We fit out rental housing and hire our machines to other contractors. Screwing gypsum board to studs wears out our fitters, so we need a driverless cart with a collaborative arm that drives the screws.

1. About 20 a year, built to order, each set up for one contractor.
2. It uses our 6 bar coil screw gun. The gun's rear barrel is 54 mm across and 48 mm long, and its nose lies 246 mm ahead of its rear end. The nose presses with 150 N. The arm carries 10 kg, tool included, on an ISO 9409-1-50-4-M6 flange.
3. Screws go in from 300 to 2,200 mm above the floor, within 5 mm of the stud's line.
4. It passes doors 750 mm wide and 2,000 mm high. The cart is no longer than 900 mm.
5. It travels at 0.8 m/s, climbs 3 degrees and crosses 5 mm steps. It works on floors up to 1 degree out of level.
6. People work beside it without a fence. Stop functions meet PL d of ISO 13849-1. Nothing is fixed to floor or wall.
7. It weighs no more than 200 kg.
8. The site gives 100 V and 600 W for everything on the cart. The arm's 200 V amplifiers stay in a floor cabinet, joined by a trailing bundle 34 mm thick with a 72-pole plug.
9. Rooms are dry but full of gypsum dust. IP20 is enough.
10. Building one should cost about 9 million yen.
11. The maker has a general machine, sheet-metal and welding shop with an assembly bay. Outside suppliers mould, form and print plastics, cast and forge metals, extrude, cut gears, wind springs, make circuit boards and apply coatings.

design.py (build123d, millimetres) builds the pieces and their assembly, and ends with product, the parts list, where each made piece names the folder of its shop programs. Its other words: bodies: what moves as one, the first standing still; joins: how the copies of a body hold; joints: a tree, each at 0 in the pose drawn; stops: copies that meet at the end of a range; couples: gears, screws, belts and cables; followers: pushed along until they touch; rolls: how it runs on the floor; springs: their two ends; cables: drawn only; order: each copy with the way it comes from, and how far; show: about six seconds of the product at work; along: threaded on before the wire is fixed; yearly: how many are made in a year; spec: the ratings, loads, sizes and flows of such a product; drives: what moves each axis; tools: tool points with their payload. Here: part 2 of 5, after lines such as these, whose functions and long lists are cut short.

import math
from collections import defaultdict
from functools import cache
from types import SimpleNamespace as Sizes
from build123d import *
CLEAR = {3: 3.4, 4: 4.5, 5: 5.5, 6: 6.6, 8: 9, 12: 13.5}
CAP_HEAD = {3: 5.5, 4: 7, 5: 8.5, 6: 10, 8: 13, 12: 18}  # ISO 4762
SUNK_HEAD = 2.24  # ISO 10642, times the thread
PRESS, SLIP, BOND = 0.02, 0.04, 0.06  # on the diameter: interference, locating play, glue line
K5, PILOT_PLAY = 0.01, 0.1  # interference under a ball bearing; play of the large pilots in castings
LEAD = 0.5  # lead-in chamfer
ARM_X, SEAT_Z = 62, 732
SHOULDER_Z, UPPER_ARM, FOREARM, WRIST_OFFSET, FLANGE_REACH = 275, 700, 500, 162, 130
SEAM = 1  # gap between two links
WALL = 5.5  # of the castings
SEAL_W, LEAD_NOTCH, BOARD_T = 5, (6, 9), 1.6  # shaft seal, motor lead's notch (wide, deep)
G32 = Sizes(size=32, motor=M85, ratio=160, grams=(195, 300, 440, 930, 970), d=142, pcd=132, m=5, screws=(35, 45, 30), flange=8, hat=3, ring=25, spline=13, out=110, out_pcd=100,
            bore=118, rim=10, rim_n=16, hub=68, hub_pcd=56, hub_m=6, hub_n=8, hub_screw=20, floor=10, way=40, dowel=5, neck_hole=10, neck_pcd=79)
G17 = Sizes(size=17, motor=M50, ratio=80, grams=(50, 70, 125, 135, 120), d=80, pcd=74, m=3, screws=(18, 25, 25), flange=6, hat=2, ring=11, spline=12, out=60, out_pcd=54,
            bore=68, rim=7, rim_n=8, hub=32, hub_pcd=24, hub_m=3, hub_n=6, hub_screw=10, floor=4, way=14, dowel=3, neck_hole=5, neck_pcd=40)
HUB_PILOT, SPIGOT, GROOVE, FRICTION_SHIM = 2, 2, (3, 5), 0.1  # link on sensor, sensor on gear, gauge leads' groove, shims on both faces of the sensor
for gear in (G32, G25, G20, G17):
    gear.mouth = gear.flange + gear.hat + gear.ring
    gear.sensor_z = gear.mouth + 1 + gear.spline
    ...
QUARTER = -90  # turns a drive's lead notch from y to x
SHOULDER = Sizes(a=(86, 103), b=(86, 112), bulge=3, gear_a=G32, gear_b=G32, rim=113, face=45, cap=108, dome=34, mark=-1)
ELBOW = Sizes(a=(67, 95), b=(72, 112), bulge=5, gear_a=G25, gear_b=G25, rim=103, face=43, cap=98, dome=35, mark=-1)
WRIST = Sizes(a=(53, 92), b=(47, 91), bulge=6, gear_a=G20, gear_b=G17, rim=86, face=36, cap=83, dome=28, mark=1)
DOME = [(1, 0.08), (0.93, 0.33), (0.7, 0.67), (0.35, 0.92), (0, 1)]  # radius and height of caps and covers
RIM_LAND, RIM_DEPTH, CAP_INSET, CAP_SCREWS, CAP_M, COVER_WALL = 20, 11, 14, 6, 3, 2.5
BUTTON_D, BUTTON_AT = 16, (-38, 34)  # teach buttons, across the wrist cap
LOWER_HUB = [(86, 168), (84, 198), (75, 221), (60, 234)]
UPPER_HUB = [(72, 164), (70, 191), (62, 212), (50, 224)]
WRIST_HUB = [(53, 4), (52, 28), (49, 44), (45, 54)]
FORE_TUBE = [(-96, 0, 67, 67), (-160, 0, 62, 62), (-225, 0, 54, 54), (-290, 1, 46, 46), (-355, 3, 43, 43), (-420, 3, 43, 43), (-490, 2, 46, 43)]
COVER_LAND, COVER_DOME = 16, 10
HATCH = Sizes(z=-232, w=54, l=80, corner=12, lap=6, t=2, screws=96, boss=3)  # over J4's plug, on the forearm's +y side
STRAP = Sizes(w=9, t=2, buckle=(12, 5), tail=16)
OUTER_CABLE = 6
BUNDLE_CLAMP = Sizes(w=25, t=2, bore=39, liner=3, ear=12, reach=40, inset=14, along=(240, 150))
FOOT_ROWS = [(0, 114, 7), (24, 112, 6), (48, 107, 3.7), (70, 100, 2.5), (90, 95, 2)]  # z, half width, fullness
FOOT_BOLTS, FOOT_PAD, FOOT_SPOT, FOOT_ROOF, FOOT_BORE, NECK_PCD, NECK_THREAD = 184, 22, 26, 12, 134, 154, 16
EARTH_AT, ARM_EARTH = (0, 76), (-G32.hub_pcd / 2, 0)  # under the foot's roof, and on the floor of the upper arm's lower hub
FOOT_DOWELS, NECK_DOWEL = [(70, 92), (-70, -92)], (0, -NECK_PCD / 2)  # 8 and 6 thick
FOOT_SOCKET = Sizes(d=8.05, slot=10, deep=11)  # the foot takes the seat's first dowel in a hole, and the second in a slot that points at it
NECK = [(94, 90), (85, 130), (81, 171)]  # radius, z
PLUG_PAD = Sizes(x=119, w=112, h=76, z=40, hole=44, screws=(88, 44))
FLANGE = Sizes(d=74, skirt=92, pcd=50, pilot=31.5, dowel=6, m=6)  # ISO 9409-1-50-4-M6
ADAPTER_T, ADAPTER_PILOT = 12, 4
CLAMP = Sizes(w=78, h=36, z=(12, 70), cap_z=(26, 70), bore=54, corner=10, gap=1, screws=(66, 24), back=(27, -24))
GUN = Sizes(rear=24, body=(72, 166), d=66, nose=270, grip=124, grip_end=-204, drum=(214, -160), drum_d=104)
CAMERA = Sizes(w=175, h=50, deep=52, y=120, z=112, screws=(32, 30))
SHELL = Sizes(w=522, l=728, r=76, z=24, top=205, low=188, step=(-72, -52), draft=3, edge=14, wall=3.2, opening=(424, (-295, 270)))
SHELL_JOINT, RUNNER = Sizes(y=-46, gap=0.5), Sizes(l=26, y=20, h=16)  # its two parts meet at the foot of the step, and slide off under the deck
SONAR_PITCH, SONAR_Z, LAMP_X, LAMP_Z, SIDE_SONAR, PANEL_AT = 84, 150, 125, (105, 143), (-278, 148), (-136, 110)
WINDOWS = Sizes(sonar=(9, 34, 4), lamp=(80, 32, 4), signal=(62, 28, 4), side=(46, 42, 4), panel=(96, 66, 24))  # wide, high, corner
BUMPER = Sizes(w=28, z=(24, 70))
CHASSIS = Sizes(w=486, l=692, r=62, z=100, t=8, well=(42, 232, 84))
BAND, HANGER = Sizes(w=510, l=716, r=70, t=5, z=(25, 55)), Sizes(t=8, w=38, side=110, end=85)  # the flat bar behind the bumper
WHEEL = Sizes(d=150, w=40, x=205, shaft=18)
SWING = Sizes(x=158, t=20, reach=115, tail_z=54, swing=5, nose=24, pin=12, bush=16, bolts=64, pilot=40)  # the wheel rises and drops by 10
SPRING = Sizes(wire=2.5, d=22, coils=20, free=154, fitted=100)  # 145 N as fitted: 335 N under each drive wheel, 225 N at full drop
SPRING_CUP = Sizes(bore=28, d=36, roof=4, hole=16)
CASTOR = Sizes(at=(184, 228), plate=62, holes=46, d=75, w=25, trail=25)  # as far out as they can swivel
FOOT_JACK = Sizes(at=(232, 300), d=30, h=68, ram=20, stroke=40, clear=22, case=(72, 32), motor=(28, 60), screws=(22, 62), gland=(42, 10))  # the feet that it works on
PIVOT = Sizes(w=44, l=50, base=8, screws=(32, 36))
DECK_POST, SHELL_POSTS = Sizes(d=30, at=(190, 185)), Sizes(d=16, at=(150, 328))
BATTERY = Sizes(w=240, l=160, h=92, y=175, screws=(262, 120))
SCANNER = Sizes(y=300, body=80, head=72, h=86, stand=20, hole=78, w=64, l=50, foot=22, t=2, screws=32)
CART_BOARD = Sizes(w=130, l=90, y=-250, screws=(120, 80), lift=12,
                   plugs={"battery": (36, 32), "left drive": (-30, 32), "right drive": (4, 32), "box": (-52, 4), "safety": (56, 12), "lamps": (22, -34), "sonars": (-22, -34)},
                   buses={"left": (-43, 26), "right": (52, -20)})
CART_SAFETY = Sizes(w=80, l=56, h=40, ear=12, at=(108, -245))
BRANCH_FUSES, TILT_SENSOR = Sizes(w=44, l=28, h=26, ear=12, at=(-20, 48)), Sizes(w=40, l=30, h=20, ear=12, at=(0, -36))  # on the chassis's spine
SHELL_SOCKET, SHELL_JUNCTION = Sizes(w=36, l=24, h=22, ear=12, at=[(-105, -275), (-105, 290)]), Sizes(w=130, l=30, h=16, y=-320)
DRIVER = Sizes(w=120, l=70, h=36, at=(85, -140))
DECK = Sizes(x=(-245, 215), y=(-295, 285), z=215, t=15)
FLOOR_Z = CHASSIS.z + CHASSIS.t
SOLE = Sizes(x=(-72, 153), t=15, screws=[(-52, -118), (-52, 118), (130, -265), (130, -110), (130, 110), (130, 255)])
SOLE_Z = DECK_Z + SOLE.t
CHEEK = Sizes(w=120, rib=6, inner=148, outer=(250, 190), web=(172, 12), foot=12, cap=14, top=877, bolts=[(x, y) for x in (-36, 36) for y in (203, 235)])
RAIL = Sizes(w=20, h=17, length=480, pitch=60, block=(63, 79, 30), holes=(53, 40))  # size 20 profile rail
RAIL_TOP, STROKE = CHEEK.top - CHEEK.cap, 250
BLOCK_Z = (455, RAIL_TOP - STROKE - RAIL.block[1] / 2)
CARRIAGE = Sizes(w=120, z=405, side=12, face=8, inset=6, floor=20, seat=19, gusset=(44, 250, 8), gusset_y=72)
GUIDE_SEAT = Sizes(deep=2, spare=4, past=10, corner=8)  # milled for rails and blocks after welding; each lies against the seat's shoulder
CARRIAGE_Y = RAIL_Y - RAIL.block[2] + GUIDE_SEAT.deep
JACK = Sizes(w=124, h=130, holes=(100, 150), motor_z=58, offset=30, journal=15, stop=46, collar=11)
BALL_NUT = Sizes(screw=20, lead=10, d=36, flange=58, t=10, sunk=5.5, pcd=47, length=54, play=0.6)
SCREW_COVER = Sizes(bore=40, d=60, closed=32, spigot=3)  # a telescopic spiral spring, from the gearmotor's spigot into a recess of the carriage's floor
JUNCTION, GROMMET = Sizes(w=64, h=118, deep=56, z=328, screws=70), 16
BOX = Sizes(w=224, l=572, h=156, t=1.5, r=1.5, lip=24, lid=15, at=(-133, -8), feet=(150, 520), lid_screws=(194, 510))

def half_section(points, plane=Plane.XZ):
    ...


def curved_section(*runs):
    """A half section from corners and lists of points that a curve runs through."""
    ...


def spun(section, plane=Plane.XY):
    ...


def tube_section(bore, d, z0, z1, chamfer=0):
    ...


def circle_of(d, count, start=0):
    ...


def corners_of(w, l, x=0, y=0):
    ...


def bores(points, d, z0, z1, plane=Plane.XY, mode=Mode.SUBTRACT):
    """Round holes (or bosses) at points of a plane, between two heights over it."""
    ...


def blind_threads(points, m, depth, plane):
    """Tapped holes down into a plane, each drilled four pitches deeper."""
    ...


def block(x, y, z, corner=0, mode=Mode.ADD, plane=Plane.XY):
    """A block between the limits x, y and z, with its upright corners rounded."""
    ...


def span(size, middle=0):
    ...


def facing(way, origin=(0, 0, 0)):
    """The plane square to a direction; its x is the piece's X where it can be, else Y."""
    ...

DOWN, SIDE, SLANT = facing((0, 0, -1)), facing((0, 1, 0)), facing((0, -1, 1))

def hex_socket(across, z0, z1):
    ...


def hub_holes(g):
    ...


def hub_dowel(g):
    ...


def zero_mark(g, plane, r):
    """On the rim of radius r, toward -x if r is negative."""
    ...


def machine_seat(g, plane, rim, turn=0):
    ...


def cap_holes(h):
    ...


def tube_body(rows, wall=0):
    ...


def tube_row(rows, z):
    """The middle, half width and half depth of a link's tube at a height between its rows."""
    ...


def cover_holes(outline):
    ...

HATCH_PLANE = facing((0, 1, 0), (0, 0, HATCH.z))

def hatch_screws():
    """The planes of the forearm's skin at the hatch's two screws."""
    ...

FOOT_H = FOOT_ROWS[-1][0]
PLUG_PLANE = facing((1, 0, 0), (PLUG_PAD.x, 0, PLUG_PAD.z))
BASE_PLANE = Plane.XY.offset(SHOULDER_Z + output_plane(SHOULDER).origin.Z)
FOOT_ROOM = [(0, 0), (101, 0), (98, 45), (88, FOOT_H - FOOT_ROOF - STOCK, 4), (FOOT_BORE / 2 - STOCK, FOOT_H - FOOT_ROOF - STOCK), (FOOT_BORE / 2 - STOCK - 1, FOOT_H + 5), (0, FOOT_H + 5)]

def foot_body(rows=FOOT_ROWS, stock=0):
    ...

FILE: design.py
def dowel_slot():
    (x0, y0), (x1, y1) = FOOT_DOWELS
    with BuildSketch() as sketch:
        with Locations((x1, y1)):
            SlotOverall(FOOT_SOCKET.slot, FOOT_SOCKET.d, rotation=math.degrees(math.atan2(y1 - y0, x1 - x0)))
    return sketch.sketch


def make_base_foot():
    bolts, necks, roof = corners_of(FOOT_BOLTS, FOOT_BOLTS), circle_of(NECK_PCD, 8, 22.5), FOOT_H - FOOT_ROOF
    with BuildPart() as foot:
        add(foot_body())
        revolve(half_section(FOOT_ROOM), Axis.Z, mode=Mode.SUBTRACT)
        revolve(half_section([(0, roof - 6), (NECK_PCD / 2 + 6, roof - 6), (NECK_PCD / 2 + 6, roof), (FOOT_BORE / 2, roof), (FOOT_BORE / 2, FOOT_H, LEAD), (FOOT_BORE / 2 + 2, FOOT_H), (0, FOOT_H + 1)]), Axis.Z, mode=Mode.SUBTRACT)
        bores(bolts, FOOT_SPOT, FOOT_PAD, FOOT_H)
        bores(bolts, CLEAR[12], 0, FOOT_PAD)
        bores(necks, CLEAR[6], roof, FOOT_H)
        bores([EARTH_AT], 5, roof, FOOT_H)
        bores([NECK_DOWEL], 6, roof, FOOT_H)
        bores(FOOT_DOWELS[:1], FOOT_SOCKET.d, 0, FOOT_SOCKET.deep)
        extrude(dowel_slot(), FOOT_SOCKET.deep, mode=Mode.SUBTRACT)
        bores([(0, 0)], PLUG_PAD.hole, -32, 0, PLUG_PLANE)
        blind_threads(corners_of(*PLUG_PAD.screws), 4, 9, PLUG_PLANE)
    return foot.part


def make_base_neck():
    seat, top, pilot = BASE_PLANE.origin.Z, NECK[-1][1], FOOT_BORE / 2 - PILOT_PLAY / 2
    with BuildPart() as neck:
        with BuildSketch(Plane.XZ):
            with BuildLine():
                ThreePointArc(*NECK)
                Polyline(NECK[-1], (G32.bore / 2, top), (G32.bore / 2, FOOT_H - 4), (pilot - LEAD, FOOT_H - 4), (pilot, FOOT_H - 4 + LEAD), (pilot, FOOT_H), NECK[0])
            make_face()
        revolve(axis=Axis.Z)
        machine_seat(G32, BASE_PLANE, NECK[-1][0], QUARTER)
        bores([NECK_DOWEL], 6.05, FOOT_H, FOOT_H + 8)
        blind_threads(circle_of(NECK_PCD, 8, 22.5), 6, NECK_THREAD, facing((0, 0, -1), (0, 0, FOOT_H)))
    return neck.part


def make_plug_panel():
    w, h = PLUG_PAD.screws
    with BuildPart() as panel:
        block(span(w + 14), span(h + 18), (0, 4), 5)
        block(span(w - 12), span(h + 14), (4, 30), 6)
        bores([(0, 0)], PLUG_PAD.hole - 4, -8, 0, mode=Mode.ADD)
        bores(corners_of(w, h), CLEAR[4], 0, 4)
        block(span(w - 24), span(h), (20, 30), 3, Mode.SUBTRACT)
    return panel.part


def make_plug_hood():
    w, h = PLUG_PAD.screws
    with BuildPart() as hood:
        for z, width, height, corner in ((30, w - 8, h + 18, 7), (75, w - 10, h + 16, 9), (112, 54, 52, 22)):
            with BuildSketch(Plane.XY.offset(z)):
                RectangleRounded(width, height, corner)
        loft(ruled=True)
        block(span(w - 24), span(h), (20, 30), 3)
        block(span(30), span(h + 28), (32, 52), 4)  # locking levers
        with BuildSketch(Plane.XY.offset(112)):
            RegularPolygon(27, 6)
        extrude(amount=14)
        bores([(0, 0)], 44, 126, 146, mode=Mode.ADD)
    return hood.part


# ================================================================ caps and covers
def under_skin(r, height):
    """The half section of a cover up to 1 under its skin, where its bosses and its lip end."""
    return curved_section((0, -3), (r - 1, -3), [(a * r - 1 if a else 0, b * height - 1) for a, b in DOME])


def domed(r, height, holes, way):
    """A cover on z = 0 with sunk screw bosses, and a lip that centres it in the opening of radius way."""
    outside = [(a * r, b * height) for a, b in DOME]
    inside = [(a * (r - COVER_WALL), b * height - COVER_WALL - 0.5) for a, b in DOME[1:]]
    with BuildPart() as cover:
        revolve(curved_section((r, 0), outside, inside[::-1], (inside[0][0], 0)), Axis.Z)
        with BuildPart(mode=Mode.PRIVATE) as fittings:
            revolve(half_section([(way - 3, -3), (way - 1, -3, LEAD), (way - 1, height), (way - 3, height)]), Axis.Z)
            bores(holes, CAP_HEAD[CAP_M] + 6, 0, height, mode=Mode.ADD)
            revolve(under_skin(r, height), Axis.Z, mode=Mode.INTERSECT)
        add(fittings.part)
        bores(holes, CLEAR[CAP_M], -1, height)
        bores(holes, CAP_HEAD[CAP_M] + 1.5, 2, height)
    return cover.part


def make_cap(h):
    return domed(h.cap, h.dome, cap_holes(h), h.rim - RIM_LAND)


def make_shoulder_cap():
    return make_cap(SHOULDER)


def make_elbow_cap():
    return make_cap(ELBOW)


BUTTON_Z = 0.76 * WRIST.dome


def make_wrist_cap():
    buttons = [(0, y) for y in BUTTON_AT]
    with BuildPart() as cap:
        add(make_cap(WRIST))
        with BuildPart(mode=Mode.PRIVATE) as bosses:  # each joins the dome all round
            bores(buttons, BUTTON_D + 10, BUTTON_Z - 6, WRIST.dome, mode=Mode.ADD)
            revolve(under_skin(WRIST.cap, WRIST.dome), Axis.Z, mode=Mode.INTERSECT)
        add(bosses.part)
        bores(buttons, BUTTON_D + 3, BUTTON_Z, WRIST.dome)
        bores(buttons, BUTTON_D + 0.2, 0, BUTTON_Z)
    return cap.part


def make_teach_button():
    with BuildPart() as button:
        revolve(half_section([(0, -14), (BUTTON_D / 2, -14, 1), (BUTTON_D / 2, 0), (BUTTON_D / 2 + 1, 0), (BUTTON_D / 2 + 1, 2.5, LEAD), (5.5, 2.5), (5.5, 4, LEAD), (0, 4)]), Axis.Z)
    return button.part


def make_hub_cover(outline):
    r = outline[-1][0]
    return domed(r - 1, COVER_DOME, cover_holes(outline), r - COVER_LAND)


def make_shoulder_cover():
    return make_hub_cover(LOWER_HUB)


def make_elbow_cover():
    return make_hub_cover(UPPER_HUB)


def make_wrist_cover():
    return make_hub_cover(WRIST_HUB)


def make_forearm_hatch():
    """It lies on the forearm's skin, and a lip centres it in the window."""
    w, l, reach = HATCH.w, HATCH.l, (0, 2 * FORE_TUBE[0][2])
    with BuildPart(mode=Mode.PRIVATE) as lip:
        block(span(w - 1), span(l - 1), reach, HATCH.corner - 0.5, plane=HATCH_PLANE)
        block(span(w - 5), span(l - 5), reach, HATCH.corner - 2.5, Mode.SUBTRACT, HATCH_PLANE)
        add(tube_body(FORE_TUBE, -1), mode=Mode.INTERSECT)
        add(tube_body(FORE_TUBE, 3), mode=Mode.SUBTRACT)
    with BuildPart() as hatch:
        block(span(w + 2 * HATCH.lap), span(HATCH.screws + 2 * HATCH.lap), reach, HATCH.corner + HATCH.lap, plane=HATCH_PLANE)
        add(tube_body(FORE_TUBE, -HATCH.t), mode=Mode.INTERSECT)
        for plane in hatch_screws():
            bores([(0, 0)], CAP_HEAD[CAP_M] + 3, 0, HATCH.boss, plane, Mode.ADD)
            bores([(0, 0)], CLEAR[CAP_M], -WALL, HATCH.boss, plane)
        add(tube_body(FORE_TUBE), mode=Mode.SUBTRACT)
        add(lip.part)
    return hatch.part


def cable_place(rows, z, angle):
    """Where the outer cable lies on a link's tube."""
    (y, a, b), off = tube_row(rows, z), OUTER_CABLE / 2 + 2.5
    return (a + off) * math.cos(math.radians(angle)), y + (b + off) * math.sin(math.radians(angle)), z


def make_strap(rows, z, angle, buckle, tail=None):
    """A hook-and-loop strap drawn round a link and the outer cable, and back through its buckle."""
    cable, (y, a, b), (wide, high) = [cable_place(rows, z, angle)[:2]], tube_row(rows, z), STRAP.buckle
    with BuildPart() as strap:
        add(tube_body(rows, -STRAP.t))
        bores(cable, OUTER_CABLE + 2 * STRAP.t, *span(wide, z), mode=Mode.ADD)
        if tail:
            block((0, max(a, b) + STRAP.tail), span(STRAP.t), span(wide), plane=Plane(Pos(0, y, z) * Rot(0, 0, tail)))
        block(span(200), span(600), span(STRAP.w, z), mode=Mode.INTERSECT)
        block((0, max(a, b) + high), span(wide), span(wide), 2, plane=Plane(Pos(0, y, z) * Rot(0, 0, buckle)))
        add(tube_body(rows), mode=Mode.SUBTRACT)
        bores(cable, OUTER_CABLE + 0.8, *span(wide, z))
    return strap.part


# ================================================================ flange and tool
FLANGE_Z = FLANGE_REACH - WRIST.b[1] + G17.mouth  # its face, in the drive's frame
FLANGE_SKIRT = [(G17.mouth + SEAM + rise, 0, FLANGE.skirt / 2 - rise / 9, FLANGE.skirt / 2 - rise / 9) for rise in (-9, 18)]  # the cone under its strap


def tool_flange_profile():
    g, face = G17, FLANGE_Z
    skirt, floor = g.mouth + SEAM, g.hub_z - HUB_PILOT
    return [(g.skirt / 2, skirt, LEAD), (FLANGE.skirt / 2, skirt, LEAD), (FLANGE.skirt / 2 - 1, skirt + 9), (FLANGE.d / 2 + 2, floor + 2), (FLANGE.d / 2, floor + 3), (FLANGE.d / 2, face, LEAD),
            (FLANGE.pilot / 2, face, LEAD), (FLANGE.pilot / 2, g.hub_z + g.floor), (g.way / 2, g.hub_z + g.floor), (g.way / 2, g.hub_z), (g.hub / 2, g.hub_z), (g.hub / 2, floor, LEAD),
            (g.out / 2 + 2, floor), (g.out / 2 + 2, skirt + 5), (g.skirt / 2, skirt + 5)]


def flange_holes():
    return circle_of(FLANGE.pcd, 4, 45)


def make_tool_flange():
    g = G17
    with BuildPart() as flange:
        revolve(half_section(tool_flange_profile()), Axis.Z)
        bores(hub_holes(g), CLEAR[g.hub_m], g.hub_z, g.hub_z + g.floor)
        bores(hub_dowel(g), g.dowel + 0.05, g.hub_z, g.hub_z + g.floor)
        bores(flange_holes(), FLANGE.m, g.hub_z - HUB_PILOT, FLANGE_Z)
        bores([(0, FLANGE.pcd / 2)], FLANGE.dowel, FLANGE_Z - 7, FLANGE_Z)
        zero_mark(g, Plane.XY.rotated((0, 0, -QUARTER)), -FLANGE.skirt / 2)
    return flange.part


def adapter_profile():
    pilot = FLANGE.pilot / 2 - SLIP / 2
    return [(0, -ADAPTER_PILOT), (pilot, -ADAPTER_PILOT, LEAD), (pilot, 0), (CLAMP.w / 2 + 5, 0, 1), (CLAMP.w / 2 + 5, ADAPTER_T, 1), (0, ADAPTER_T)]


def cradle_holes():
    return [(side * CLAMP.back[0], CLAMP.back[1]) for side in (-1, 1)]


def make_tool_adapter():
    with BuildPart() as adapter:
        revolve(half_section(adapter_profile()), Axis.Z)
        bores(flange_holes(), CLEAR[6], 0, ADAPTER_T)
        bores(flange_holes(), CAP_HEAD[6] + 1, ADAPTER_T - 7, ADAPTER_T)
        bores([(0, FLANGE.pcd / 2)], FLANGE.dowel + 0.05, 0, ADAPTER_T)
        bores(cradle_holes(), 5, 0, ADAPTER_T)
    return adapter.part


def clamp_outline(side):
    """Half of the clamp round the gun's rear cap: side -1 is the cradle, 1 the cap."""
    w, h, c, gap = CLAMP.w / 2, side * CLAMP.h, CLAMP.corner, side * CLAMP.gap / 2
    with BuildSketch() as sketch:
        Polygon((-w, gap), (w, gap), (w, h - side * c), (w - c, h), (c - w, h), (-w, h - side * c), align=None)
        Circle(CLAMP.bore / 2, mode=Mode.SUBTRACT)
    return sketch.sketch


CLAMP_TOP = facing((0, 1, 0), (0, CLAMP.h, sum(CLAMP.cap_z) / 2))
CLAMP_SEAT = 20  # the clamp screws' heads, over the parting


def bracket_holes():
    return [(x, 0) for x in (-18, 18)]


CRADLE_SIDE = facing((-1, 0, 0), (-CLAMP.w / 2, 0, 0))  # its x is the tool's y, its y the tool's -z
STAY_HOLES = [(-13, -z) for z in (20, 48)]


def make_gun_cradle():
    with BuildPart() as cradle:
        extrude(clamp_outline(-1).moved(Pos(0, 0, CLAMP.z[0])), CLAMP.z[1] - CLAMP.z[0], dir=(0, 0, 1))
        bores(cradle_holes(), CLEAR[5], *CLAMP.z)
        bores(cradle_holes(), 10, CLAMP.z[1] - 7, CLAMP.z[1])
        blind_threads(corners_of(*CLAMP.screws), 5, 11, CLAMP_TOP.offset(-CLAMP.h - CLAMP.gap / 2))
        blind_threads(STAY_HOLES, 4, 8, CRADLE_SIDE)
    return cradle.part


def make_gun_clamp():
    with BuildPart() as clamp:
        extrude(clamp_outline(1).moved(Pos(0, 0, CLAMP.cap_z[0])), CLAMP.cap_z[1] - CLAMP.cap_z[0], dir=(0, 0, 1))
        bores(corners_of(*CLAMP.screws), CLEAR[5], -CLAMP.h, 0, CLAMP_TOP)
        bores(corners_of(*CLAMP.screws), 10, CLAMP_SEAT - CLAMP.h, 0, CLAMP_TOP)
        blind_threads(bracket_holes(), 4, 8, CLAMP_TOP)
    return clamp.part


def make_camera_bracket():
    middle, back = sum(CLAMP.cap_z) / 2, CAMERA.z - 7
    with BuildPart() as bracket:
        block(span(50), span(36), (0, 6), 5, plane=CLAMP_TOP)
        with BuildSketch(Plane.YZ):
            Polygon((CLAMP.h + 3, middle - 14), (CAMERA.y + 2, back + 2), (CAMERA.y - 24, back + 5), (CLAMP.h + 3, middle + 16), align=None)
        extrude(amount=10, both=True)
        block(span(46), span(CAMERA.h - 2, CAMERA.y), (back, CAMERA.z), 8)
        bores(bracket_holes(), CLEAR[4], 0, 6, CLAMP_TOP)
        bores(corners_of(*CAMERA.screws, 0, CAMERA.y), CLEAR[4], back, CAMERA.z)
    return bracket.part


def make_camera():
    front = CAMERA.z + CAMERA.deep
    with BuildPart() as camera:
        block(span(CAMERA.w - 14), span(CAMERA.h, CAMERA.y), (CAMERA.z, front))
        fillet(camera.edges().filter_by(Axis.X), 4)
        for side in (-1, 1):  # end caps
            block(span(7, side * (CAMERA.w - 7) / 2), span(CAMERA.h + 2, CAMERA.y), (CAMERA.z - 1, front + 1), 2)
        bores([(x, CAMERA.y) for x in (-50, 0, 50)], 26, front - 2, front)  # two lenses and the projector
        bores(corners_of(*CAMERA.screws, 0, CAMERA.y), 4, CAMERA.z, CAMERA.z + 8)
        bores([(CAMERA.y + y, CAMERA.z + 26) for y in (-12, 12)], 14, CAMERA.w / 2, CAMERA.w / 2 + 14, Plane.YZ, Mode.ADD)  # M12 sockets
    return camera.part


GRIP = facing((0, -1, 0), (0, 0, GUN.grip))
BIT_D, AIR_THREAD = 5, 13.2  # G1/4
TRIGGER = Sizes(w=12, l=30, y=-51, z=(GUN.grip + 13, GUN.grip + 28), stroke=4)
SOLENOID = Sizes(w=26, h=28, l=28, z=TRIGGER.z[1] + 1, pin=5, core=11, screws=16, stay=5)


def make_gun_body():
    start, end = GUN.body
    r = GUN.d / 2
    with BuildPart() as gun:
        revolve(half_section([(0, GUN.rear), (CLAMP.bore / 2, GUN.rear, 4), (CLAMP.bore / 2, start), (r, start, 2), (r, start + 22, 1), (r - 2, start + 22), (r - 2, start + 28), (r + 1, start + 28, 1.5),
                              (r + 1, end - 22), (r - 4, end - 6), (20, end), (10, end), (10, end - 8), (BIT_D / 2 + 0.05, end - 8), (BIT_D / 2 + 0.05, end - 20), (7, end - 20), (7, end - 41), (0, end - 41)]), Axis.Z)
        for down, a, b in ((15, 19, 26), (55, 16, 20), (110, 17, 21), (165, 16, 19)):
            with BuildSketch(GRIP.offset(down)):
                Ellipse(a, b)
        loft()
        add(spun(half_section([(0, 165), (18, 165), (23, 172), (23, -GUN.grip_end, 4), (0, -GUN.grip_end)]), GRIP))  # air filter cap
        block(span(16), (GUN.grip_end, GUN.grip_end + 9), (GUN.grip - 52, GUN.grip), 3)  # belt hook
        block(span(TRIGGER.w + 0.2), span(TRIGGER.l + 0.2, TRIGGER.y), (TRIGGER.z[0] - TRIGGER.stroke, TRIGGER.z[1]), 3, Mode.SUBTRACT)
        bores([(0, 0)], AIR_THREAD, -GUN.grip_end - 12, -GUN.grip_end, GRIP)
    return gun.part


def make_gun_nose():
    end = GUN.body[1]
    with BuildPart() as nose:
        revolve(half_section([(3, end - 7), (10 + PRESS / 2, end - 7, LEAD), (10 + PRESS / 2, end), (19, end), (19, end + 10, 1), (12, end + 14), (12, GUN.nose - 34), (7, GUN.nose - 30), (7, GUN.nose - 14), (11, GUN.nose - 14, 1), (11, GUN.nose, 2), (4.5, GUN.nose), (4.5, GUN.nose - 50), (3, GUN.nose - 50)]), Axis.Z)
        block((10, 32), span(22), (end + 22, end + 58), 4)  # feed piston
        block(span(8), (10, 19), (end + 14, GUN.nose - 40), 2)  # contact arm
    return nose.part


def make_gun_magazine():
    (z, y), r = GUN.drum, GUN.drum_d / 2
    with BuildPart() as magazine:
        bores([(0, y)], GUN.drum_d, z - 44, z, mode=Mode.ADD)
        chamfer(magazine.edges().filter_by(GeomType.CIRCLE).sort_by(Axis.Z)[0], 8)
        with BuildSketch(Plane.XY.offset(z - 32)):
            Polygon((-14, -12), (14, -12), (30, -60), (r - 8, y + 20), (-20, y + 20), (-24, -70), align=None)
        extrude(amount=32)  # chute of the screw strip
        block(span(24), (-126, -12), (z, z + 26), 5)  # strip door
        block(span(14), (y - 22, y - 6), (GUN.grip + 23, z - 40))  # stay to the grip
        bores([(0, -4)], 46, GUN.body[1], z - 28, mode=Mode.ADD)  # collar on the nose
        add(make_gun_nose(), mode=Mode.SUBTRACT)
        bores([(0, 0)], 12, GUN.body[1], z)
        bores([(0, y)], GUN.drum_d - 20, z - 36, z + 30)
        bores([(0, y)], GUN.drum_d - 18.6, z - 5, z - 3)  # for the cover's bead
    return magazine.part


def make_magazine_cover():
    (z, y), r = GUN.drum, GUN.drum_d / 2
    with BuildPart() as cover:
        add(spun(half_section([(r - 10, 0), (r - 12, 30, 8), (0, 34), (0, 32), (r - 14, 28, 7), (r - 12, -5), (r - 10, -5), (r - 9.4, -3), (r - 10, -3)]), Plane.XY.offset(z).shift_origin((0, y, z))))
    return cover.part


def make_air_plug():
    z = -GUN.grip_end
    with BuildPart() as plug:
        add(spun(half_section([(2.5, z - 9), (AIR_THREAD / 2, z - 9), (AIR_THREAD / 2, z), (9, z), (9, z + 10, 1), (6, z + 10), (6, z + 20), (4.5, z + 21), (4.5, z + 25), (6, z + 26), (6, z + 36, 1), (2.5, z + 36)]), GRIP))
    return plug.part


def make_gun_bit():
    end = GUN.body[1]
    with BuildPart() as bit:
        revolve(half_section([(0, end - 40.9), (6.95, end - 40.9), (6.95, end - 20.1), (BIT_D / 2, end - 20.1), (BIT_D / 2, GUN.nose - 12), (0.8, GUN.nose - 6), (0, GUN.nose - 6)]), Axis.Z)
        with BuildSketch(Plane.XY.offset(GUN.nose - 14)):
            with PolarLocations(2.6, 4):
                Rectangle(2.6, 2.6, rotation=45)
        extrude(amount=9, mode=Mode.SUBTRACT)  # number 2 cross tip
    return bit.part


def make_gun_trigger():
    with BuildPart() as trigger:
        block(span(TRIGGER.w), span(TRIGGER.l, TRIGGER.y), TRIGGER.z, 3)
    return trigger.part


SOLENOID_END = SOLENOID.z + SOLENOID.l


def solenoid_holes():
    return [(TRIGGER.y + side * SOLENOID.screws / 2, -SOLENOID.z - SOLENOID.l / 2) for side in (-1, 1)]


SOLENOID_SIDE = CRADLE_SIDE.offset((SOLENOID.w - CLAMP.w) / 2)


def make_solenoid_plunger():
    with BuildPart() as plunger:
        bores([(0, TRIGGER.y)], SOLENOID.pin, TRIGGER.z[1], SOLENOID_END - 2, mode=Mode.ADD)
        bores([(0, TRIGGER.y)], SOLENOID.core, SOLENOID.z + 6 + TRIGGER.stroke, SOLENOID_END - 2, mode=Mode.ADD)
    return plunger.part


def make_trigger_solenoid():
    with BuildPart() as solenoid:
        block(span(SOLENOID.w), span(SOLENOID.h, TRIGGER.y), (SOLENOID.z, SOLENOID_END), 2)
        bores([(0, TRIGGER.y)], SOLENOID.pin + 0.1, SOLENOID.z, SOLENOID.z + 6)
        bores([(0, TRIGGER.y)], SOLENOID.core + 0.1, SOLENOID.z + 6, SOLENOID_END - 2)
        bores(solenoid_holes(), 4, -7, 0, SOLENOID_SIDE)
    return solenoid.part


def solenoid_stay_outline():
    """Along the gun's side; its slots set the plunger against the trigger."""
    (y, rear), (_, front), middle = *STAY_HOLES, solenoid_holes()[0][1]
    with BuildSketch() as sketch:
        Polygon((y + 12, rear + 8), (y - 13, rear + 8), (y - 13, front - 14), (TRIGGER.y - 15, middle + 14), (TRIGGER.y - 15, middle - 8), (TRIGGER.y + 15, middle - 8), (y + 12, front - 24), align=None)
        fillet(sketch.vertices(), 4)
        with Locations(*STAY_HOLES):
            SlotCenterToCenter(3, CLEAR[4], rotation=90, mode=Mode.SUBTRACT)
        with Locations(*solenoid_holes()):
            Circle(CLEAR[4] / 2, mode=Mode.SUBTRACT)
    return sketch.sketch


def make_solenoid_stay():
    with BuildPart() as stay:
        extrude(solenoid_stay_outline(), SOLENOID.stay, dir=(0, 0, 1))
    return stay.part


# ================================================================ flat and bent plates
def plate(outline, t):
    with BuildPart() as piece:
        extrude(outline, t, dir=(0, 0, 1))
    return piece.part


def plate_outline(x, y, corner=0, holes=(), windows=()):
    """A rectangle between limits, with holes (points, d) and windows (x, y, corner)."""
    with BuildSketch() as sketch:
        for k, (across, along, r) in enumerate([(x, y, corner), *windows]):
            with Locations((sum(across) / 2, sum(along) / 2)):
                size, mode = (across[1] - across[0], along[1] - along[0]), Mode.SUBTRACT if k else Mode.ADD
                RectangleRounded(*size, r, mode=mode) if r else Rectangle(*size, mode=mode)
        for points, d in holes:
            with Locations(*points):
                Circle(d / 2, mode=Mode.SUBTRACT)
    return sketch.sketch


def bent_section(points, t, r, plane):
    """A strip t thick on the left of a line of square corners, bent with the inner radius r."""
    ways = [(Vector(b) - Vector(a)).normalized() for a, b in zip(points, points[1:])]
    lefts = [Vector(-way.Y, way.X) * t for way in ways]
    other = [Vector(p) + shift for p, shift in zip(points, [lefts[0], *[a + b for a, b in zip(lefts, lefts[1:])], lefts[-1]])]
    with BuildSketch(plane) as sketch:
        Polygon(*points, *[(p.X, p.Y) for p in other[::-1]], align=None)
        for k in range(1, len(points) - 1):
            turns_left = ways[k - 1].cross(ways[k]).Z > 0
            for corner, radius in ((Vector(points[k]), r + t * turns_left), (other[k], r + t * (not turns_left))):
                fillet(sketch.vertices().sort_by_distance(corner)[0], radius)
    return sketch.sketch


def tray(w, l, h, lip=0):
    """A sheet tray on z = 0, its four walls bent up and its corners closed to a weld gap; the long walls may have a lip."""
    t, r = BOX.t, BOX.r
    with BuildPart() as piece:
        for plane, across, along, turned_in in ((Plane.XZ, w, l, lip), (Plane.YZ, l, w, 0)):
            line = [(-across / 2, h), (-across / 2, 0), (across / 2, 0), (across / 2, h)]
            if turned_in:
                line = [(turned_in - across / 2, h), *line, (across / 2 - turned_in, h)]
            extrude(bent_section(line, t, r, plane), along / 2 - t - r, both=True)
            for side in (-1, 1):
                block(sorted((side * across / 2, side * (across / 2 - t))), (2 * (t + r), h - 2 * (t + r) * bool(turned_in)), span(along - 2 * t - 0.4), plane=plane)
    return piece.part


# ================================================================ cart
LEAN = math.tan(math.radians(SHELL.draft))
WHEEL_Z = WHEEL.d / 2
SWING_X = SWING.x + SWING.t / 2


def mirrored(x, y):
    return corners_of(2 * x, 2 * y)


def castor_holes():
    return [hole for x, y in mirrored(*CASTOR.at) for hole in corners_of(CASTOR.holes, CASTOR.holes, x, y)]


def pivot_holes():
    return [hole for side in (-1, 1) for hole in corners_of(*PIVOT.screws, side * SWING_X, -SWING.reach)]


def driver_holes():
    return [(side * DRIVER.at[0] + end * (DRIVER.w / 2 - 6), DRIVER.at[1]) for side in (-1, 1) for end in (-1, 1)]


def scanner_feet():
    return [(side * (SCANNER.w / 2 + SCANNER.foot - 8), SCANNER.y) for side in (-1, 1)]


def ear_holes(unit):
    return [(side * (unit.w + unit.ear) / 2, 0) for side in (-1, 1)]


def unit_holes():
    """Of the safety controller and the branch fuses, which lie lengthwise, the tilt sensor and the shell's two sockets."""
    lengthwise = [(unit.at[0], unit.at[1] + y) for unit in (CART_SAFETY, BRANCH_FUSES) for y, _ in ear_holes(unit)]
    return lengthwise + [(x + dx, y) for unit, spots in ((TILT_SENSOR, [TILT_SENSOR.at]), (SHELL_SOCKET, SHELL_SOCKET.at)) for x, y in spots for dx, _ in ear_holes(unit)]


def jack_holes(*inward):
    return [hole for x in inward for hole in mirrored(FOOT_JACK.at[0] - x, FOOT_JACK.at[1])]


def chassis_threads():
    return [(castor_holes(), 6), (corners_of(*BATTERY.screws, 0, BATTERY.y), 6), (driver_holes() + scanner_feet() + unit_holes(), 4), (corners_of(*CART_BOARD.screws, 0, CART_BOARD.y), 3)]


def chassis_holes():
    return [(pivot_holes() + mirrored(*SHELL_POSTS.at), CLEAR[5]), (jack_holes(*FOOT_JACK.screws), CLEAR[6]), (mirrored(*DECK_POST.at), CLEAR[8]), (jack_holes(FOOT_JACK.gland[0]), FOOT_JACK.gland[1] + 0.5)]


def chassis_outline():
    inner, outer, half = CHASSIS.well
    cups = [(side * SWING_X, SWING.reach) for side in (-1, 1)]
    return plate_outline(span(CHASSIS.w), span(CHASSIS.l), CHASSIS.r, [(cups, SPRING_CUP.bore)],
                         [((inner, outer), span(2 * half), 8), ((-outer, -inner), span(2 * half), 8)])


def make_chassis_plate():
    with BuildPart() as chassis:
        extrude(chassis_outline(), CHASSIS.t)
        for points, d in chassis_threads() + chassis_holes():
            bores(points, d, 0, CHASSIS.t)
    return chassis.part

def make_bumper_band():
    """Half of the ring that the shell's skirt lies back against when the bumper is hit."""
    with BuildPart() as band:
        block(span(BAND.w), span(BAND.l), BAND.z, BAND.r)
        block(span(BAND.w - 2 * BAND.t), span(BAND.l - 2 * BAND.t), BAND.z, BAND.r - BAND.t, Mode.SUBTRACT)
        split(bisect_by=SIDE, keep=Keep.TOP)
    return band.part


def hanger_outline():
    """From the chassis's edge down to the band; the shell's runners pass over its shoulder."""
    edge, band, low, high = CHASSIS.w / 2, BAND.w / 2 - BAND.t, BAND.z[0] + 3, BAND.z[1] - 3
    with BuildSketch() as sketch:
        Polygon((band, low), (band, high), (edge, high + band - edge), (edge, CHASSIS.z), (edge - HANGER.w, CHASSIS.z), (edge - HANGER.w, CHASSIS.z - 8), (band - 12, low), align=None)
    return sketch.sketch


def make_band_hanger():
    return plate(hanger_outline(), HANGER.t)


def make_foot_jack():
    """Hangs under z = 0, its gear case and motor toward -x; its cable gland stands up through the chassis."""
    j, (case, deep), (motor, length) = FOOT_JACK, FOOT_JACK.case, FOOT_JACK.motor
    with BuildPart() as jack:
        bores([(0, 0)], j.d, -j.h, 0, mode=Mode.ADD)
        block((-case, 0), span(j.d), (-deep, 0))
        bores([(0, -deep / 2)], motor, -case - length, -case, Plane.YZ, Mode.ADD)
        bores([(-j.gland[0], 0)], j.gland[1], 0, CHASSIS.t + 4, mode=Mode.ADD)
        bores([(0, 0)], j.ram + 4, -18 - j.stroke, -4)
        bores([(0, 0)], j.ram + 0.1, -j.h, -4)
        bores([(-x, 0) for x in j.screws], 6, -14, 0)
    return jack.part


def make_foot_ram():
    j, sole = FOOT_JACK, FOOT_JACK.clear - CHASSIS.z
    with BuildPart() as ram:
        revolve(half_section([(0, -4), (j.ram / 2 + 1.95, -4), (j.ram / 2 + 1.95, -18), (j.ram / 2, -18), (j.ram / 2, sole + 8), (j.d / 2, sole + 8), (j.d / 2, sole, 1), (0, sole)]), Axis.Z)
    return ram.part


def swing_outline():
    """About the wheel's axis. At full drop the nose beyond the pivot lies flat under the pivot block; at full bump the horn beside the spring meets the chassis."""
    reach, seat, half, tilt = SWING.reach, SWING.tail_z - WHEEL_Z, SWING.bolts / 2 + 10, math.radians(SWING.swing)
    horn = (CHASSIS.z - WHEEL_Z - 2 - (2 * reach - 17) * math.sin(tilt)) / math.cos(tilt) + 2
    nose = [(-reach - x, (CHASSIS.z - PIVOT.base - WHEEL_Z - x * math.sin(tilt)) / math.cos(tilt)) for x in (SWING.nose, 10)]
    with BuildSketch() as sketch:
        Polygon((-reach - SWING.nose, -14), *nose, (-reach, 13), (-70, 13), (-half - 2, half), (half + 2, half), (70, horn), (reach - 15, horn), (reach - 15, seat), (reach + 19, seat),
                (reach + 19, -half), (-half - 2, -half), (-reach + 15, -14), align=None)
        fillet(sketch.vertices(), 2)
        Circle(SWING.pilot / 2 + 0.2, mode=Mode.SUBTRACT)
    return sketch.sketch


GUIDE_L, GUIDE_THREAD = 20, 16
SPRING_TOP = SWING.tail_z + SPRING.fitted


def make_swing_arm():
    with BuildPart() as arm:
        extrude(swing_outline(), SWING.t, dir=(0, 0, 1))
        bores(corners_of(SWING.bolts, SWING.bolts), CLEAR[6], 0, SWING.t)
        bores([(-SWING.reach, 0)], SWING.bush, 0, SWING.t)
        blind_threads([(0, 0)], 8, GUIDE_THREAD, facing((0, 1, 0), (SWING.reach, SWING.tail_z - WHEEL_Z, SWING.t / 2)))
    return arm.part


PIVOT_H, PIVOT_SLOT = CHASSIS.z - WHEEL_Z + 14, SWING.t + 0.4


def make_pivot_block():
    with BuildPart() as pivot:
        block(span(PIVOT.w), span(PIVOT.l), (-PIVOT_H, 0))
        block(span(PIVOT_SLOT), span(PIVOT.l), (-PIVOT_H, -PIVOT.base), mode=Mode.SUBTRACT)
        bores([(0, WHEEL_Z - CHASSIS.z)], SWING.pin, -PIVOT.w, PIVOT.w, Plane.YZ)
        blind_threads(corners_of(*PIVOT.screws), 5, 11, Plane.XY)
    return pivot.part


def pivot_pin_profile():
    r, groove = SWING.pin / 2 - 0.025, -PIVOT.w - 0.1
    return [(0, groove - 4), (r, groove - 4, LEAD), (r, groove - 1.15), (4.5, groove - 1.15), (4.5, groove), (r, groove), (r, 0), (8, 0), (8, 3, LEAD), (0, 3)]


def make_pivot_pin():
    with BuildPart() as pin:
        revolve(half_section(pivot_pin_profile()), Axis.Z)
    return pin.part


def make_ring(bore, d, length):
    """A bush, a washer, or a coil spring as fitted."""
    with BuildPart() as ring:
        revolve(tube_section(bore, d, 0, length), Axis.Z)
    return ring.part


def make_wheel_spring():
    return make_ring(SPRING.d - 2 * SPRING.wire, SPRING.d, SPRING.fitted)


def spring_cup_profile():
    c, deep = SPRING_CUP, SPRING_TOP - FLOOR_Z
    return [(c.bore / 2, 0, LEAD), (c.d / 2, 0, LEAD), (c.d / 2, deep + c.roof, 1), (c.hole / 2, deep + c.roof), (c.hole / 2, deep), (c.bore / 2, deep)]


def make_spring_cup():
    with BuildPart() as cup:
        revolve(half_section(spring_cup_profile()), Axis.Z)
    return cup.part


def make_e_clip():
    with BuildPart() as clip:
        revolve(tube_section(9, 18.5, 0, 1.1), Axis.Z)  # DIN 6799 9
        block(span(7.6), (0, 10), (0, 1.1), mode=Mode.SUBTRACT)
    return clip.part


def make_shoulder_screw():
    with BuildPart() as screw:
        revolve(half_section([(0, -13), (4, -13, 0.6), (4, 0), (5, 0), (5, GUIDE_L), (8, GUIDE_L), (8, GUIDE_L + 7, 0.6), (0, GUIDE_L + 7)]), Axis.Z)
        hex_socket(5, GUIDE_L + 3, GUIDE_L + 7)
    return screw.part


# The wheel's pieces lie along z, outward from the swing arm's inner face.
HUB_START, HUB_END = WHEEL.x - WHEEL.w / 2 - SWING.x, WHEEL.x + WHEEL.w / 2 - SWING.x
WHEEL_KEY = (6, HUB_START + 4, 26)  # wide, from, long


def make_wheel_motor():
    with BuildPart() as motor:
        block(span(80), span(80), (-52, 0), 8)
        revolve(half_section([(0, -110), (30, -110, 2), (30, -96), (39, -96, 2), (39, -52), (0, -52)]), Axis.Z)
        bores([(0, 0)], SWING.pilot, 0, 4, mode=Mode.ADD)
        revolve(half_section([(0, -30), (13.05, -30), (13.05, -4.9), (11.05, -4.9), (11.05, 4), (0, 4)]), Axis.Z, mode=Mode.SUBTRACT)
        bores(corners_of(SWING.bolts, SWING.bolts), 6, -13, 0)
    return motor.part


def make_wheel_shaft():
    w, start, length = WHEEL_KEY
    with BuildPart() as shaft:
        revolve(half_section([(0, -29.9), (13, -29.9), (13, -5), (11, -5), (11, HUB_START), (WHEEL.shaft / 2, HUB_START), (WHEEL.shaft / 2, HUB_END - 7, LEAD), (3, HUB_END - 7), (3, HUB_END - 24), (0, HUB_END - 24)]), Axis.Z)
        block(span(w, WHEEL.shaft / 2 - 0.5), span(w), (start, start + length), mode=Mode.SUBTRACT)
    return shaft.part


def make_drive_wheel():
    r, bore, w = WHEEL.d / 2, WHEEL.shaft / 2 + 0.02, WHEEL_KEY[0]
    with BuildPart() as wheel:
        revolve(half_section([(bore, HUB_START, LEAD), (20, HUB_START), (22, HUB_START + 14), (r - 22, HUB_START + 14), (r - 18, HUB_START), (r, HUB_START, 3), (r, HUB_END, 3), (r - 18, HUB_END),
                              (r - 22, HUB_END - 14), (22, HUB_END - 14), (20, HUB_END - 6), (bore, HUB_END - 6)]), Axis.Z)
        block((0, WHEEL.shaft / 2 + w / 2 - 0.3), span(w + 0.02), (HUB_START, HUB_END), mode=Mode.SUBTRACT)
    return wheel.part


# A castor hangs under z = 0, its wheel trailing toward its own +y.
CASTOR_AXLE = Plane.YZ.shift_origin((0, CASTOR.trail, CASTOR.d / 2 - CHASSIS.z))


def make_castor_plate():
    with BuildPart() as top:
        block(span(CASTOR.plate), span(CASTOR.plate), (-3, 0), 7)
        revolve(half_section([(0, -3), (6, -3), (6, -14.1), (12, -14.1), (12, -17), (0, -17)]), Axis.Z)  # kingpin
        bores(corners_of(CASTOR.holes, CASTOR.holes), CLEAR[6], -3, 0)
    return top.part


def make_castor_fork():
    gap, axle = CASTOR.w / 2 + 0.1, CASTOR.d / 2 - CHASSIS.z
    with BuildPart() as fork:
        revolve(half_section([(6.05, -3.1), (23, -3.1, 1.5), (23, -18), (13, -18), (13, -14), (6.05, -14)]), Axis.Z)
        for side in (-1, 1):
            with BuildSketch(Plane.YZ.offset(side * (gap + 1.5))):
                Polygon((-15, -16), (16, -16), (CASTOR.trail + 11, axle + 4), (CASTOR.trail + 6, axle - 10), (CASTOR.trail - 8, axle - 9), align=None)
            extrude(amount=1.5, both=True)
        bores([(0, 0)], 10, -gap - 5, gap + 5, CASTOR_AXLE, Mode.ADD)
    return fork.part


def make_castor_wheel():
    with BuildPart() as wheel:
        add(spun(tube_section(10.1, CASTOR.d, -CASTOR.w / 2, CASTOR.w / 2, 2), CASTOR_AXLE))
    return wheel.part


def post_profile(d, length):
    return [(0, 0), (d / 2, 0, LEAD), (d / 2, length, LEAD), (0, length)]


def make_post(d, length, m):
    with BuildPart() as post:
        revolve(half_section(post_profile(d, length)), Axis.Z)
        blind_threads([(0, 0)], m, 2.5 * m, DOWN)
        blind_threads([(0, 0)], m, 2.5 * m, Plane.XY.offset(length))
    return post.part


POSTS = {"Deck post": (DECK_POST.d, DECK.z - FLOOR_Z, 8), "Front shell post": (SHELL_POSTS.d, SHELL.top - SHELL.wall - FLOOR_Z, 5), "Rear shell post": (SHELL_POSTS.d, SHELL.low - SHELL.wall - FLOOR_Z, 5)}


def make_deck_post():
    return make_post(*POSTS["Deck post"])


def make_front_shell_post():
    return make_post(*POSTS["Front shell post"])


def make_rear_shell_post():
    return make_post(*POSTS["Rear shell post"])


def shell_body(wall=0, below=0):
    """The shell's skin, or with a wall the room in it; below runs it on under its rim."""
    grow, top, low = below * LEAN - wall, SHELL.top - wall, SHELL.low - wall
    front, rear = (y - wall * 0.35 for y in SHELL.step)
    with BuildPart() as body:
        with BuildSketch(Plane.XY.offset(SHELL.z - below)):
            RectangleRounded(SHELL.w + 2 * grow, SHELL.l + 2 * grow, SHELL.r + grow)
        extrude(amount=SHELL.top + below, taper=SHELL.draft)
        with BuildSketch(Plane.YZ) as roof:
            Polygon((-SHELL.l, top), (front, top), (rear, low), (SHELL.l, low), (SHELL.l, 2 * top), (-SHELL.l, 2 * top), align=None)
            fillet(roof.vertices().sort_by_distance((front, top))[0], 22 - wall)
            fillet(roof.vertices().sort_by_distance((rear, low))[0], 12 + wall)
        extrude(amount=SHELL.w, both=True, mode=Mode.SUBTRACT)
        rim = [e for e in body.edges() if e.bounding_box().min.Z > low - 1 and not e.bounding_box().size.X > SHELL.w / 2 > 2 * abs(e.center().Y)]
        fillet(rim, SHELL.edge - wall)
    return body.part


def wall_plane(way, across, z):
    """On the shell's leaning wall that looks along way (x, y), with its y upward."""
    out, reach = Vector(*way, 0), (SHELL.w if way[0] else SHELL.l) / 2 - (z - SHELL.z) * LEAN
    along = Vector(0, 1, 0) if way[0] else Vector(1, 0, 0)
    return Plane(out * reach + along * across + Vector(0, 0, z), x_dir=Vector(0, 0, 1).cross(out), z_dir=out + Vector(0, 0, LEAN))


FRONT, LEFT, RIGHT = (0, -1), (-1, 0), (1, 0)
SHELL_WINDOWS = [*[("Sonar", WINDOWS.sonar, FRONT, k * SONAR_PITCH, SONAR_Z) for k in range(-2, 3)],
                 *[("Head lamp", WINDOWS.lamp, FRONT, side * LAMP_X, LAMP_Z[0]) for side in (-1, 1)],
                 *[("Turn lamp", WINDOWS.signal, FRONT, side * (LAMP_X + 1), LAMP_Z[1]) for side in (-1, 1)],
                 *[("Side sonar", WINDOWS.side, way, *SIDE_SONAR) for way in (LEFT, RIGHT)],
                 ("Switch panel", WINDOWS.panel, RIGHT, *PANEL_AT)]
WINDOW_DEPTH, BUMPER_LEADS = 9, [(LEFT, y, BAND.z[1] + 7) for y in (-140, 140)]


def deck_opening():
    """Under the deck, with a notch round the scanner"""
    with BuildSketch() as sketch:
        add(plate_outline(span(SHELL.opening[0]), SHELL.opening[1], 20))
        with Locations((0, SCANNER.y - SCANNER.hole / 2)):
            SlotCenterToCenter(SCANNER.hole, SCANNER.hole, rotation=90)
    return sketch.sketch


def shell_half(side):
    """side: -1 for the front, 1 for the rear."""
    with BuildPart() as shell:
        add(shell_body())
        add(shell_body(SHELL.wall, 1), mode=Mode.SUBTRACT)
        extrude(deck_opening().moved(Pos(0, 0, SHELL.low - 10)), 30, dir=(0, 0, 1), mode=Mode.SUBTRACT)
        bores(mirrored(*SHELL_POSTS.at), 6, SHELL.low - 10, SHELL.top + 1)
        for _, (w, h, r), *where in SHELL_WINDOWS:
            block(span(w), span(h), (-8, 2), r, Mode.SUBTRACT, wall_plane(*where))
        for where in BUMPER_LEADS:
            bores([(0, 0)], 8, -8, 2, wall_plane(*where))
        split(bisect_by=facing((0, side, 0), (0, SHELL_JOINT.y, 0)).offset(SHELL_JOINT.gap / 2), keep=Keep.TOP)
    return shell.part


def make_front_shell():
    return shell_half(-1)


def make_rear_shell():
    return shell_half(1)


def make_shell_runner():
    """Bonded inside a side wall; it slides on the bumper's band, and carries the shell's free end."""
    low, high, inner = BAND.z[1], BAND.z[1] + RUNNER.h, BAND.w / 2 - BAND.t
    back = [(SHELL.w / 2 - SHELL.wall - (z - SHELL.z) * LEAN, z) for z in (low, high)]
    with BuildPart() as runner:
        extrude(half_section([*back, (inner, high), (inner, low)]), RUNNER.l / 2, both=True)
        chamfer(runner.edges().filter_by(Axis.X).group_by(Axis.Z)[0], 3)
    return runner.part


def make_shell_junction():
    with BuildPart() as junction:
        block(span(SHELL_JUNCTION.w), span(SHELL_JUNCTION.l), (-SHELL_JUNCTION.h, 0), 3)
    return junction.part


def clip_barbs(length, h, wall):
    """Two barbs that spring out behind a wall."""
    for side in (-1, 1):
        extrude(half_section([(side * (h / 2 - 0.2), -wall), (side * (h / 2 + 0.6), -wall), (side * (h / 2 - 0.2), -wall - 4)], Plane.YZ), length / 2, both=True)


def make_window_unit(w, h, r, lenses=()):
    """A sonar, lamp or switch panel: its body clips into the shell's window, its bezel stays outside."""
    with BuildPart() as unit:
        block(span(w - 0.2), span(h - 0.2), (-WINDOW_DEPTH, 0), r - 0.1)
        block(span(w + 4), span(h + 4), (0, 1.5), r + 0.5)
        clip_barbs(0.3 * w, h, SHELL.wall + 0.3)
        for x, y, d, height in lenses:
            bores([(x, y)], d, min(1.5, 1.5 + height), max(1.5, 1.5 + height), mode=Mode.ADD if height > 0 else Mode.SUBTRACT)
    return unit.part


def make_bumper(side):
    """The ring's front (-1) or rear (1) part, drawn toward -y: a rubber edge with two lobes and a switch strip in it."""
    end = -side * SHELL_JOINT.y - SHELL_JOINT.gap
    (z0, z1), w, r = BUMPER.z, BUMPER.w, SHELL.r
    middle, back = (z0 + z1) / 2, -(z1 - z0) * LEAN
    with BuildPart() as bumper:
        with BuildLine() as path:
            FilletPolyline((-SHELL.w / 2, end), (-SHELL.w / 2, -SHELL.l / 2), (SHELL.w / 2, -SHELL.l / 2), (SHELL.w / 2, end), radius=r)
        with BuildSketch(Plane((-SHELL.w / 2, end, 0), x_dir=(-1, 0, 0), z_dir=(0, 1, 0))):
            with BuildLine():
                Polyline((8, z1), (back, z1), (0, z0), (w - 12, z0))
                ThreePointArc((w - 12, z0), (w, z0 + 14), (w - 7, middle + 6))
                Line((w - 7, middle + 6), (w - 12, middle + 8))
                ThreePointArc((w - 12, middle + 8), (w - 13, z1 - 6), (8, z1))
            make_face()
            with Locations((w / 2, z0 + 14)):
                Circle(7, mode=Mode.SUBTRACT)
        sweep(path=path.wire())
    return bumper.part


def make_flanged_unit(w, l, h, holes, m, flange):
    """A battery pack or driver: a case on a base plate whose ends stand out."""
    with BuildPart() as unit:
        block(span(w + 2 * flange), span(l), (0, 3), 4)
        block(span(w), span(l), (3, h), 6)
        bores(holes, CLEAR[m], 0, 3)
    return unit.part


def make_eared_unit(unit):
    return make_flanged_unit(unit.w, unit.l, unit.h, ear_holes(unit), 4, unit.ear)


def scanner_stand_line():
    half, foot, top = SCANNER.w / 2, SCANNER.w / 2 + SCANNER.foot, SCANNER.stand - SCANNER.t
    return [(-foot, 0), (-half + SCANNER.t, 0), (-half + SCANNER.t, top), (half - SCANNER.t, top), (half - SCANNER.t, 0), (foot, 0)]


def scanner_screws():
    return [(0, side * SCANNER.screws / 2) for side in (-1, 1)]


def make_scanner_stand():
    with BuildPart() as stand:
        extrude(bent_section(scanner_stand_line(), SCANNER.t, SCANNER.t, Plane.XZ), SCANNER.l / 2, both=True)
        bores([(x, 0) for x, _ in scanner_feet()], CLEAR[4], 0, SCANNER.t)
        bores(scanner_screws(), CLEAR[4], 0, SCANNER.stand)
    return stand.part


def make_scanner():
    """Its window looks out between the rear shell's roof and the deck."""
    r, window = SCANNER.head / 2, SHELL.low - FLOOR_Z - SCANNER.stand
    with BuildPart() as scanner:
        block(span(SCANNER.body), span(SCANNER.body), (0, window - 12), 8)
        revolve(half_section([(0, window - 12), (r, window - 12), (r, window), (r - 5, SCANNER.h - 4), (r - 3, SCANNER.h - 4), (r - 3, SCANNER.h, 1), (0, SCANNER.h)]), Axis.Z)
        bores(scanner_screws(), 4, 0, 8)
    return scanner.part


def make_cart_board():
    with BuildPart() as board:
        extrude(plate_outline(span(CART_BOARD.w), span(CART_BOARD.l), 3, [(corners_of(*CART_BOARD.screws), 3.2)]), BOARD_T)
    return board.part


def deck_threads():
    return [([(ARM_X + x, y) for x, y in SOLE.screws], 8), (corners_of(*BOX.feet, *BOX.at), 6)]


def deck_outline():
    windows = [((-170, -80), (-262, -140), 15), ((-190, -70), (-110, 150), 15), ((35, 160), (-240, 225), 15)]
    return plate_outline(DECK.x, DECK.y, 25, windows=windows)


def make_deck():
    with BuildPart() as deck:
        extrude(deck_outline(), DECK.t)
        for points, m in deck_threads():
            bores(points, m, 0, DECK.t)
        with Locations(*[(x, y, DECK.t) for x, y in mirrored(*DECK_POST.at)]):
            CounterSinkHole(CLEAR[8] / 2, SUNK_HEAD * 4, counter_sink_angle=90)
    return deck.part


# ================================================================ pedestal
CHEEK_Z = SOLE_Z + CHEEK.foot
RAIL_HOLES = [RAIL_TOP - RAIL.length + RAIL.pitch * (k + 0.5) for k in range(RAIL.length // RAIL.pitch)]
SEAT_UNDER = SEAT_Z - CARRIAGE.seat
CARRIAGE_IN = (CARRIAGE.w / 2 - CARRIAGE.inset - CARRIAGE.face, CARRIAGE_Y - CARRIAGE.side)  # half sizes of its hollow
JACK_TOP = SOLE_Z + JACK.h
COVER_SEAT = JACK_TOP + SCREW_COVER.closed - CARRIAGE.z  # depths in the carriage's floor
NUT_SEAT = COVER_SEAT + BALL_NUT.t


def sole_threads():
    return [([(side * x, side * y) for x, y in CHEEK.bolts for side in (-1, 1)], 8), (corners_of(*JACK.holes), 8)]


def sole_outline():
    return plate_outline(SOLE.x, DECK.y, 20)


def make_sole_plate():
    with BuildPart() as sole:
        extrude(sole_outline(), SOLE.t)
        bores(SOLE.screws, CLEAR[8], 0, SOLE.t)
        for points, m in sole_threads():
            bores(points, m, 0, SOLE.t)
    return sole.part


def cheek_foot_outline():
    return plate_outline(span(CHEEK.w), (CHEEK.inner, CHEEK.outer[0]))


def make_cheek_foot():
    """Faced square to the rail's seat after welding."""
    with BuildPart() as foot:
        extrude(cheek_foot_outline(), CHEEK.foot)
        bores(CHEEK.bolts, CLEAR[8], 0, CHEEK.foot)
    return foot.part


def guide_seat(w, low, high):
    """The limits of the seat of a rail or its blocks; its shoulder is on the -x side."""
    return (-w / 2, w / 2 + GUIDE_SEAT.spare), (low - GUIDE_SEAT.past, high + GUIDE_SEAT.past)


RAIL_SEAT = guide_seat(RAIL.w, RAIL_TOP - RAIL.length, RAIL_TOP)
BLOCK_SEAT = guide_seat(RAIL.block[0], CARRIAGE.z, BLOCK_Z[1] + RAIL.block[1] / 2)


def junction_holes():
    return [(0, JUNCTION.z + side * JUNCTION.screws / 2) for side in (-1, 1)]


def cheek_web_outline():
    return plate_outline(span(CHEEK.w - 2 * CHEEK.rib), (CHEEK_Z, RAIL_TOP))


def cheek_web_holes():
    return [([(0, z) for z in RAIL_HOLES], CLEAR[6]), (junction_holes(), 4), ([(0, JUNCTION.z)], GROMMET)]


def make_cheek_web():
    with BuildPart() as web:
        extrude(cheek_web_outline(), CHEEK.web[1])
        block(*RAIL_SEAT, (CHEEK.web[1] - GUIDE_SEAT.deep, CHEEK.web[1]), GUIDE_SEAT.corner, Mode.SUBTRACT)
        for points, d in cheek_web_holes():
            bores(points, d, 0, CHEEK.web[1])
    return web.part


def cheek_rib_outline():
    with BuildSketch() as sketch:
        Polygon((CHEEK.inner, CHEEK_Z), (CHEEK.outer[0], CHEEK_Z), (CHEEK.outer[1], RAIL_TOP), (CHEEK.inner, RAIL_TOP), align=None)
    return sketch.sketch


def make_cheek_rib():
    return plate(cheek_rib_outline(), CHEEK.rib)


def bundle_clamp_places():
    """The bolts on the rib's outline, each with its x square to the slanted edge."""
    lean = math.degrees(math.atan2(CHEEK.outer[0] - CHEEK.outer[1], RAIL_TOP - CHEEK_Z))
    return [Pos(CHEEK.outer[0], CHEEK_Z) * Rot(0, 0, lean) * Pos(-BUNDLE_CLAMP.inset, along) for along in BUNDLE_CLAMP.along]


def clamp_rib_outline():
    with BuildSketch() as sketch:
        add(cheek_rib_outline())
        with Locations(*bundle_clamp_places()):
            Circle(CLEAR[6] / 2, mode=Mode.SUBTRACT)
    return sketch.sketch


def make_clamp_rib():
    return plate(clamp_rib_outline(), CHEEK.rib)


BUNDLE_EYE = facing((0, 1, 0), (BUNDLE_CLAMP.reach, 0, BUNDLE_CLAMP.t))


def make_bundle_clamp():
    """About its bolt, with its two ears drawn shut on z = 0."""
    c = BUNDLE_CLAMP
    with BuildPart() as clamp:
        block((-c.ear, c.reach), span(c.w), (0, 2 * c.t), 5)
        bores([(0, 0)], c.bore + 2 * c.t, *span(c.w), BUNDLE_EYE, Mode.ADD)
        bores([(0, 0)], c.bore, *span(c.w), BUNDLE_EYE)
        bores([(0, 0)], CLEAR[6], 0, 2 * c.t)
    return clamp.part


def make_clamp_liner():
    """At its free thickness: its bore is 1 under the bundle."""
    c = BUNDLE_CLAMP
    with BuildPart() as liner:
        bores([(0, 0)], c.bore, *span(c.w), BUNDLE_EYE, Mode.ADD)
        bores([(0, 0)], c.bore - 2 * c.liner, *span(c.w), BUNDLE_EYE)
    return liner.part


def cheek_cap_outline():
    with BuildSketch() as sketch:
        Rectangle(CHEEK.w, CHEEK.cap, align=(Align.CENTER, Align.MIN))
        fillet(sketch.vertices().group_by(Axis.Y)[-1], CHEEK.cap - 2)
    return sketch.sketch


CHEEK_CAP_L = CHEEK.outer[1] - CHEEK.inner


def make_cheek_cap():
    return plate(cheek_cap_outline(), CHEEK_CAP_L)


def block_holes():
    return [hole for z in BLOCK_Z for hole in corners_of(*RAIL.holes, 0, z)]


def carriage_side_outline():
    return plate_outline(span(CARRIAGE.w), (CARRIAGE.z, SEAT_UNDER))


def make_carriage_side():
    with BuildPart() as side:
        extrude(carriage_side_outline(), CARRIAGE.side)
        block(*BLOCK_SEAT, (CARRIAGE.side - GUIDE_SEAT.deep, CARRIAGE.side), GUIDE_SEAT.corner, Mode.SUBTRACT)
        bores(block_holes(), 5, 0, CARRIAGE.side)
    return side.part


def carriage_face_outline():
    return plate_outline(span(2 * CARRIAGE_IN[1]), (CARRIAGE.z, SEAT_UNDER))


def make_carriage_face():
    return plate(carriage_face_outline(), CARRIAGE.face)


def nut_holes():
    return circle_of(BALL_NUT.pcd, 4, 45)


def carriage_floor_outline():
    return plate_outline(span(2 * CARRIAGE_IN[0]), span(2 * CARRIAGE_IN[1]), holes=[([(0, 0)], BALL_NUT.d + BALL_NUT.play)])


def make_carriage_floor():
    """The nut's seat is milled after welding, square to the blocks' seats within 0.02 over its 58: 0.35 mrad. The nut finds its place in the play."""
    with BuildPart() as floor:
        extrude(carriage_floor_outline(), CARRIAGE.floor)
        bores([(0, 0)], SCREW_COVER.d + BALL_NUT.play, 0, COVER_SEAT)
        bores([(0, 0)], BALL_NUT.flange + BALL_NUT.play, 0, NUT_SEAT)
        bores(nut_holes(), 5, 0, CARRIAGE.floor)
    return floor.part


def gusset_outline():
    (w, h, _), x = CARRIAGE.gusset, CARRIAGE.w / 2 - CARRIAGE.inset
    with BuildSketch() as sketch:
        Polygon((x, SEAT_UNDER - h), (x + 8, SEAT_UNDER - h), (x + w, SEAT_UNDER - 10), (x + w, SEAT_UNDER), (x, SEAT_UNDER), align=None)
    return sketch.sketch


def make_seat_gusset():
    return plate(gusset_outline(), CARRIAGE.gusset[2])


def seat_outline():
    with BuildSketch() as sketch:
        RectangleRounded(2 * FOOT_ROWS[0][1], 2 * FOOT_ROWS[0][1], 40)
        Rectangle(CARRIAGE.w, 2 * CARRIAGE_Y)
        Circle(CARRIAGE_IN[0] - 6, mode=Mode.SUBTRACT)
    return sketch.sketch
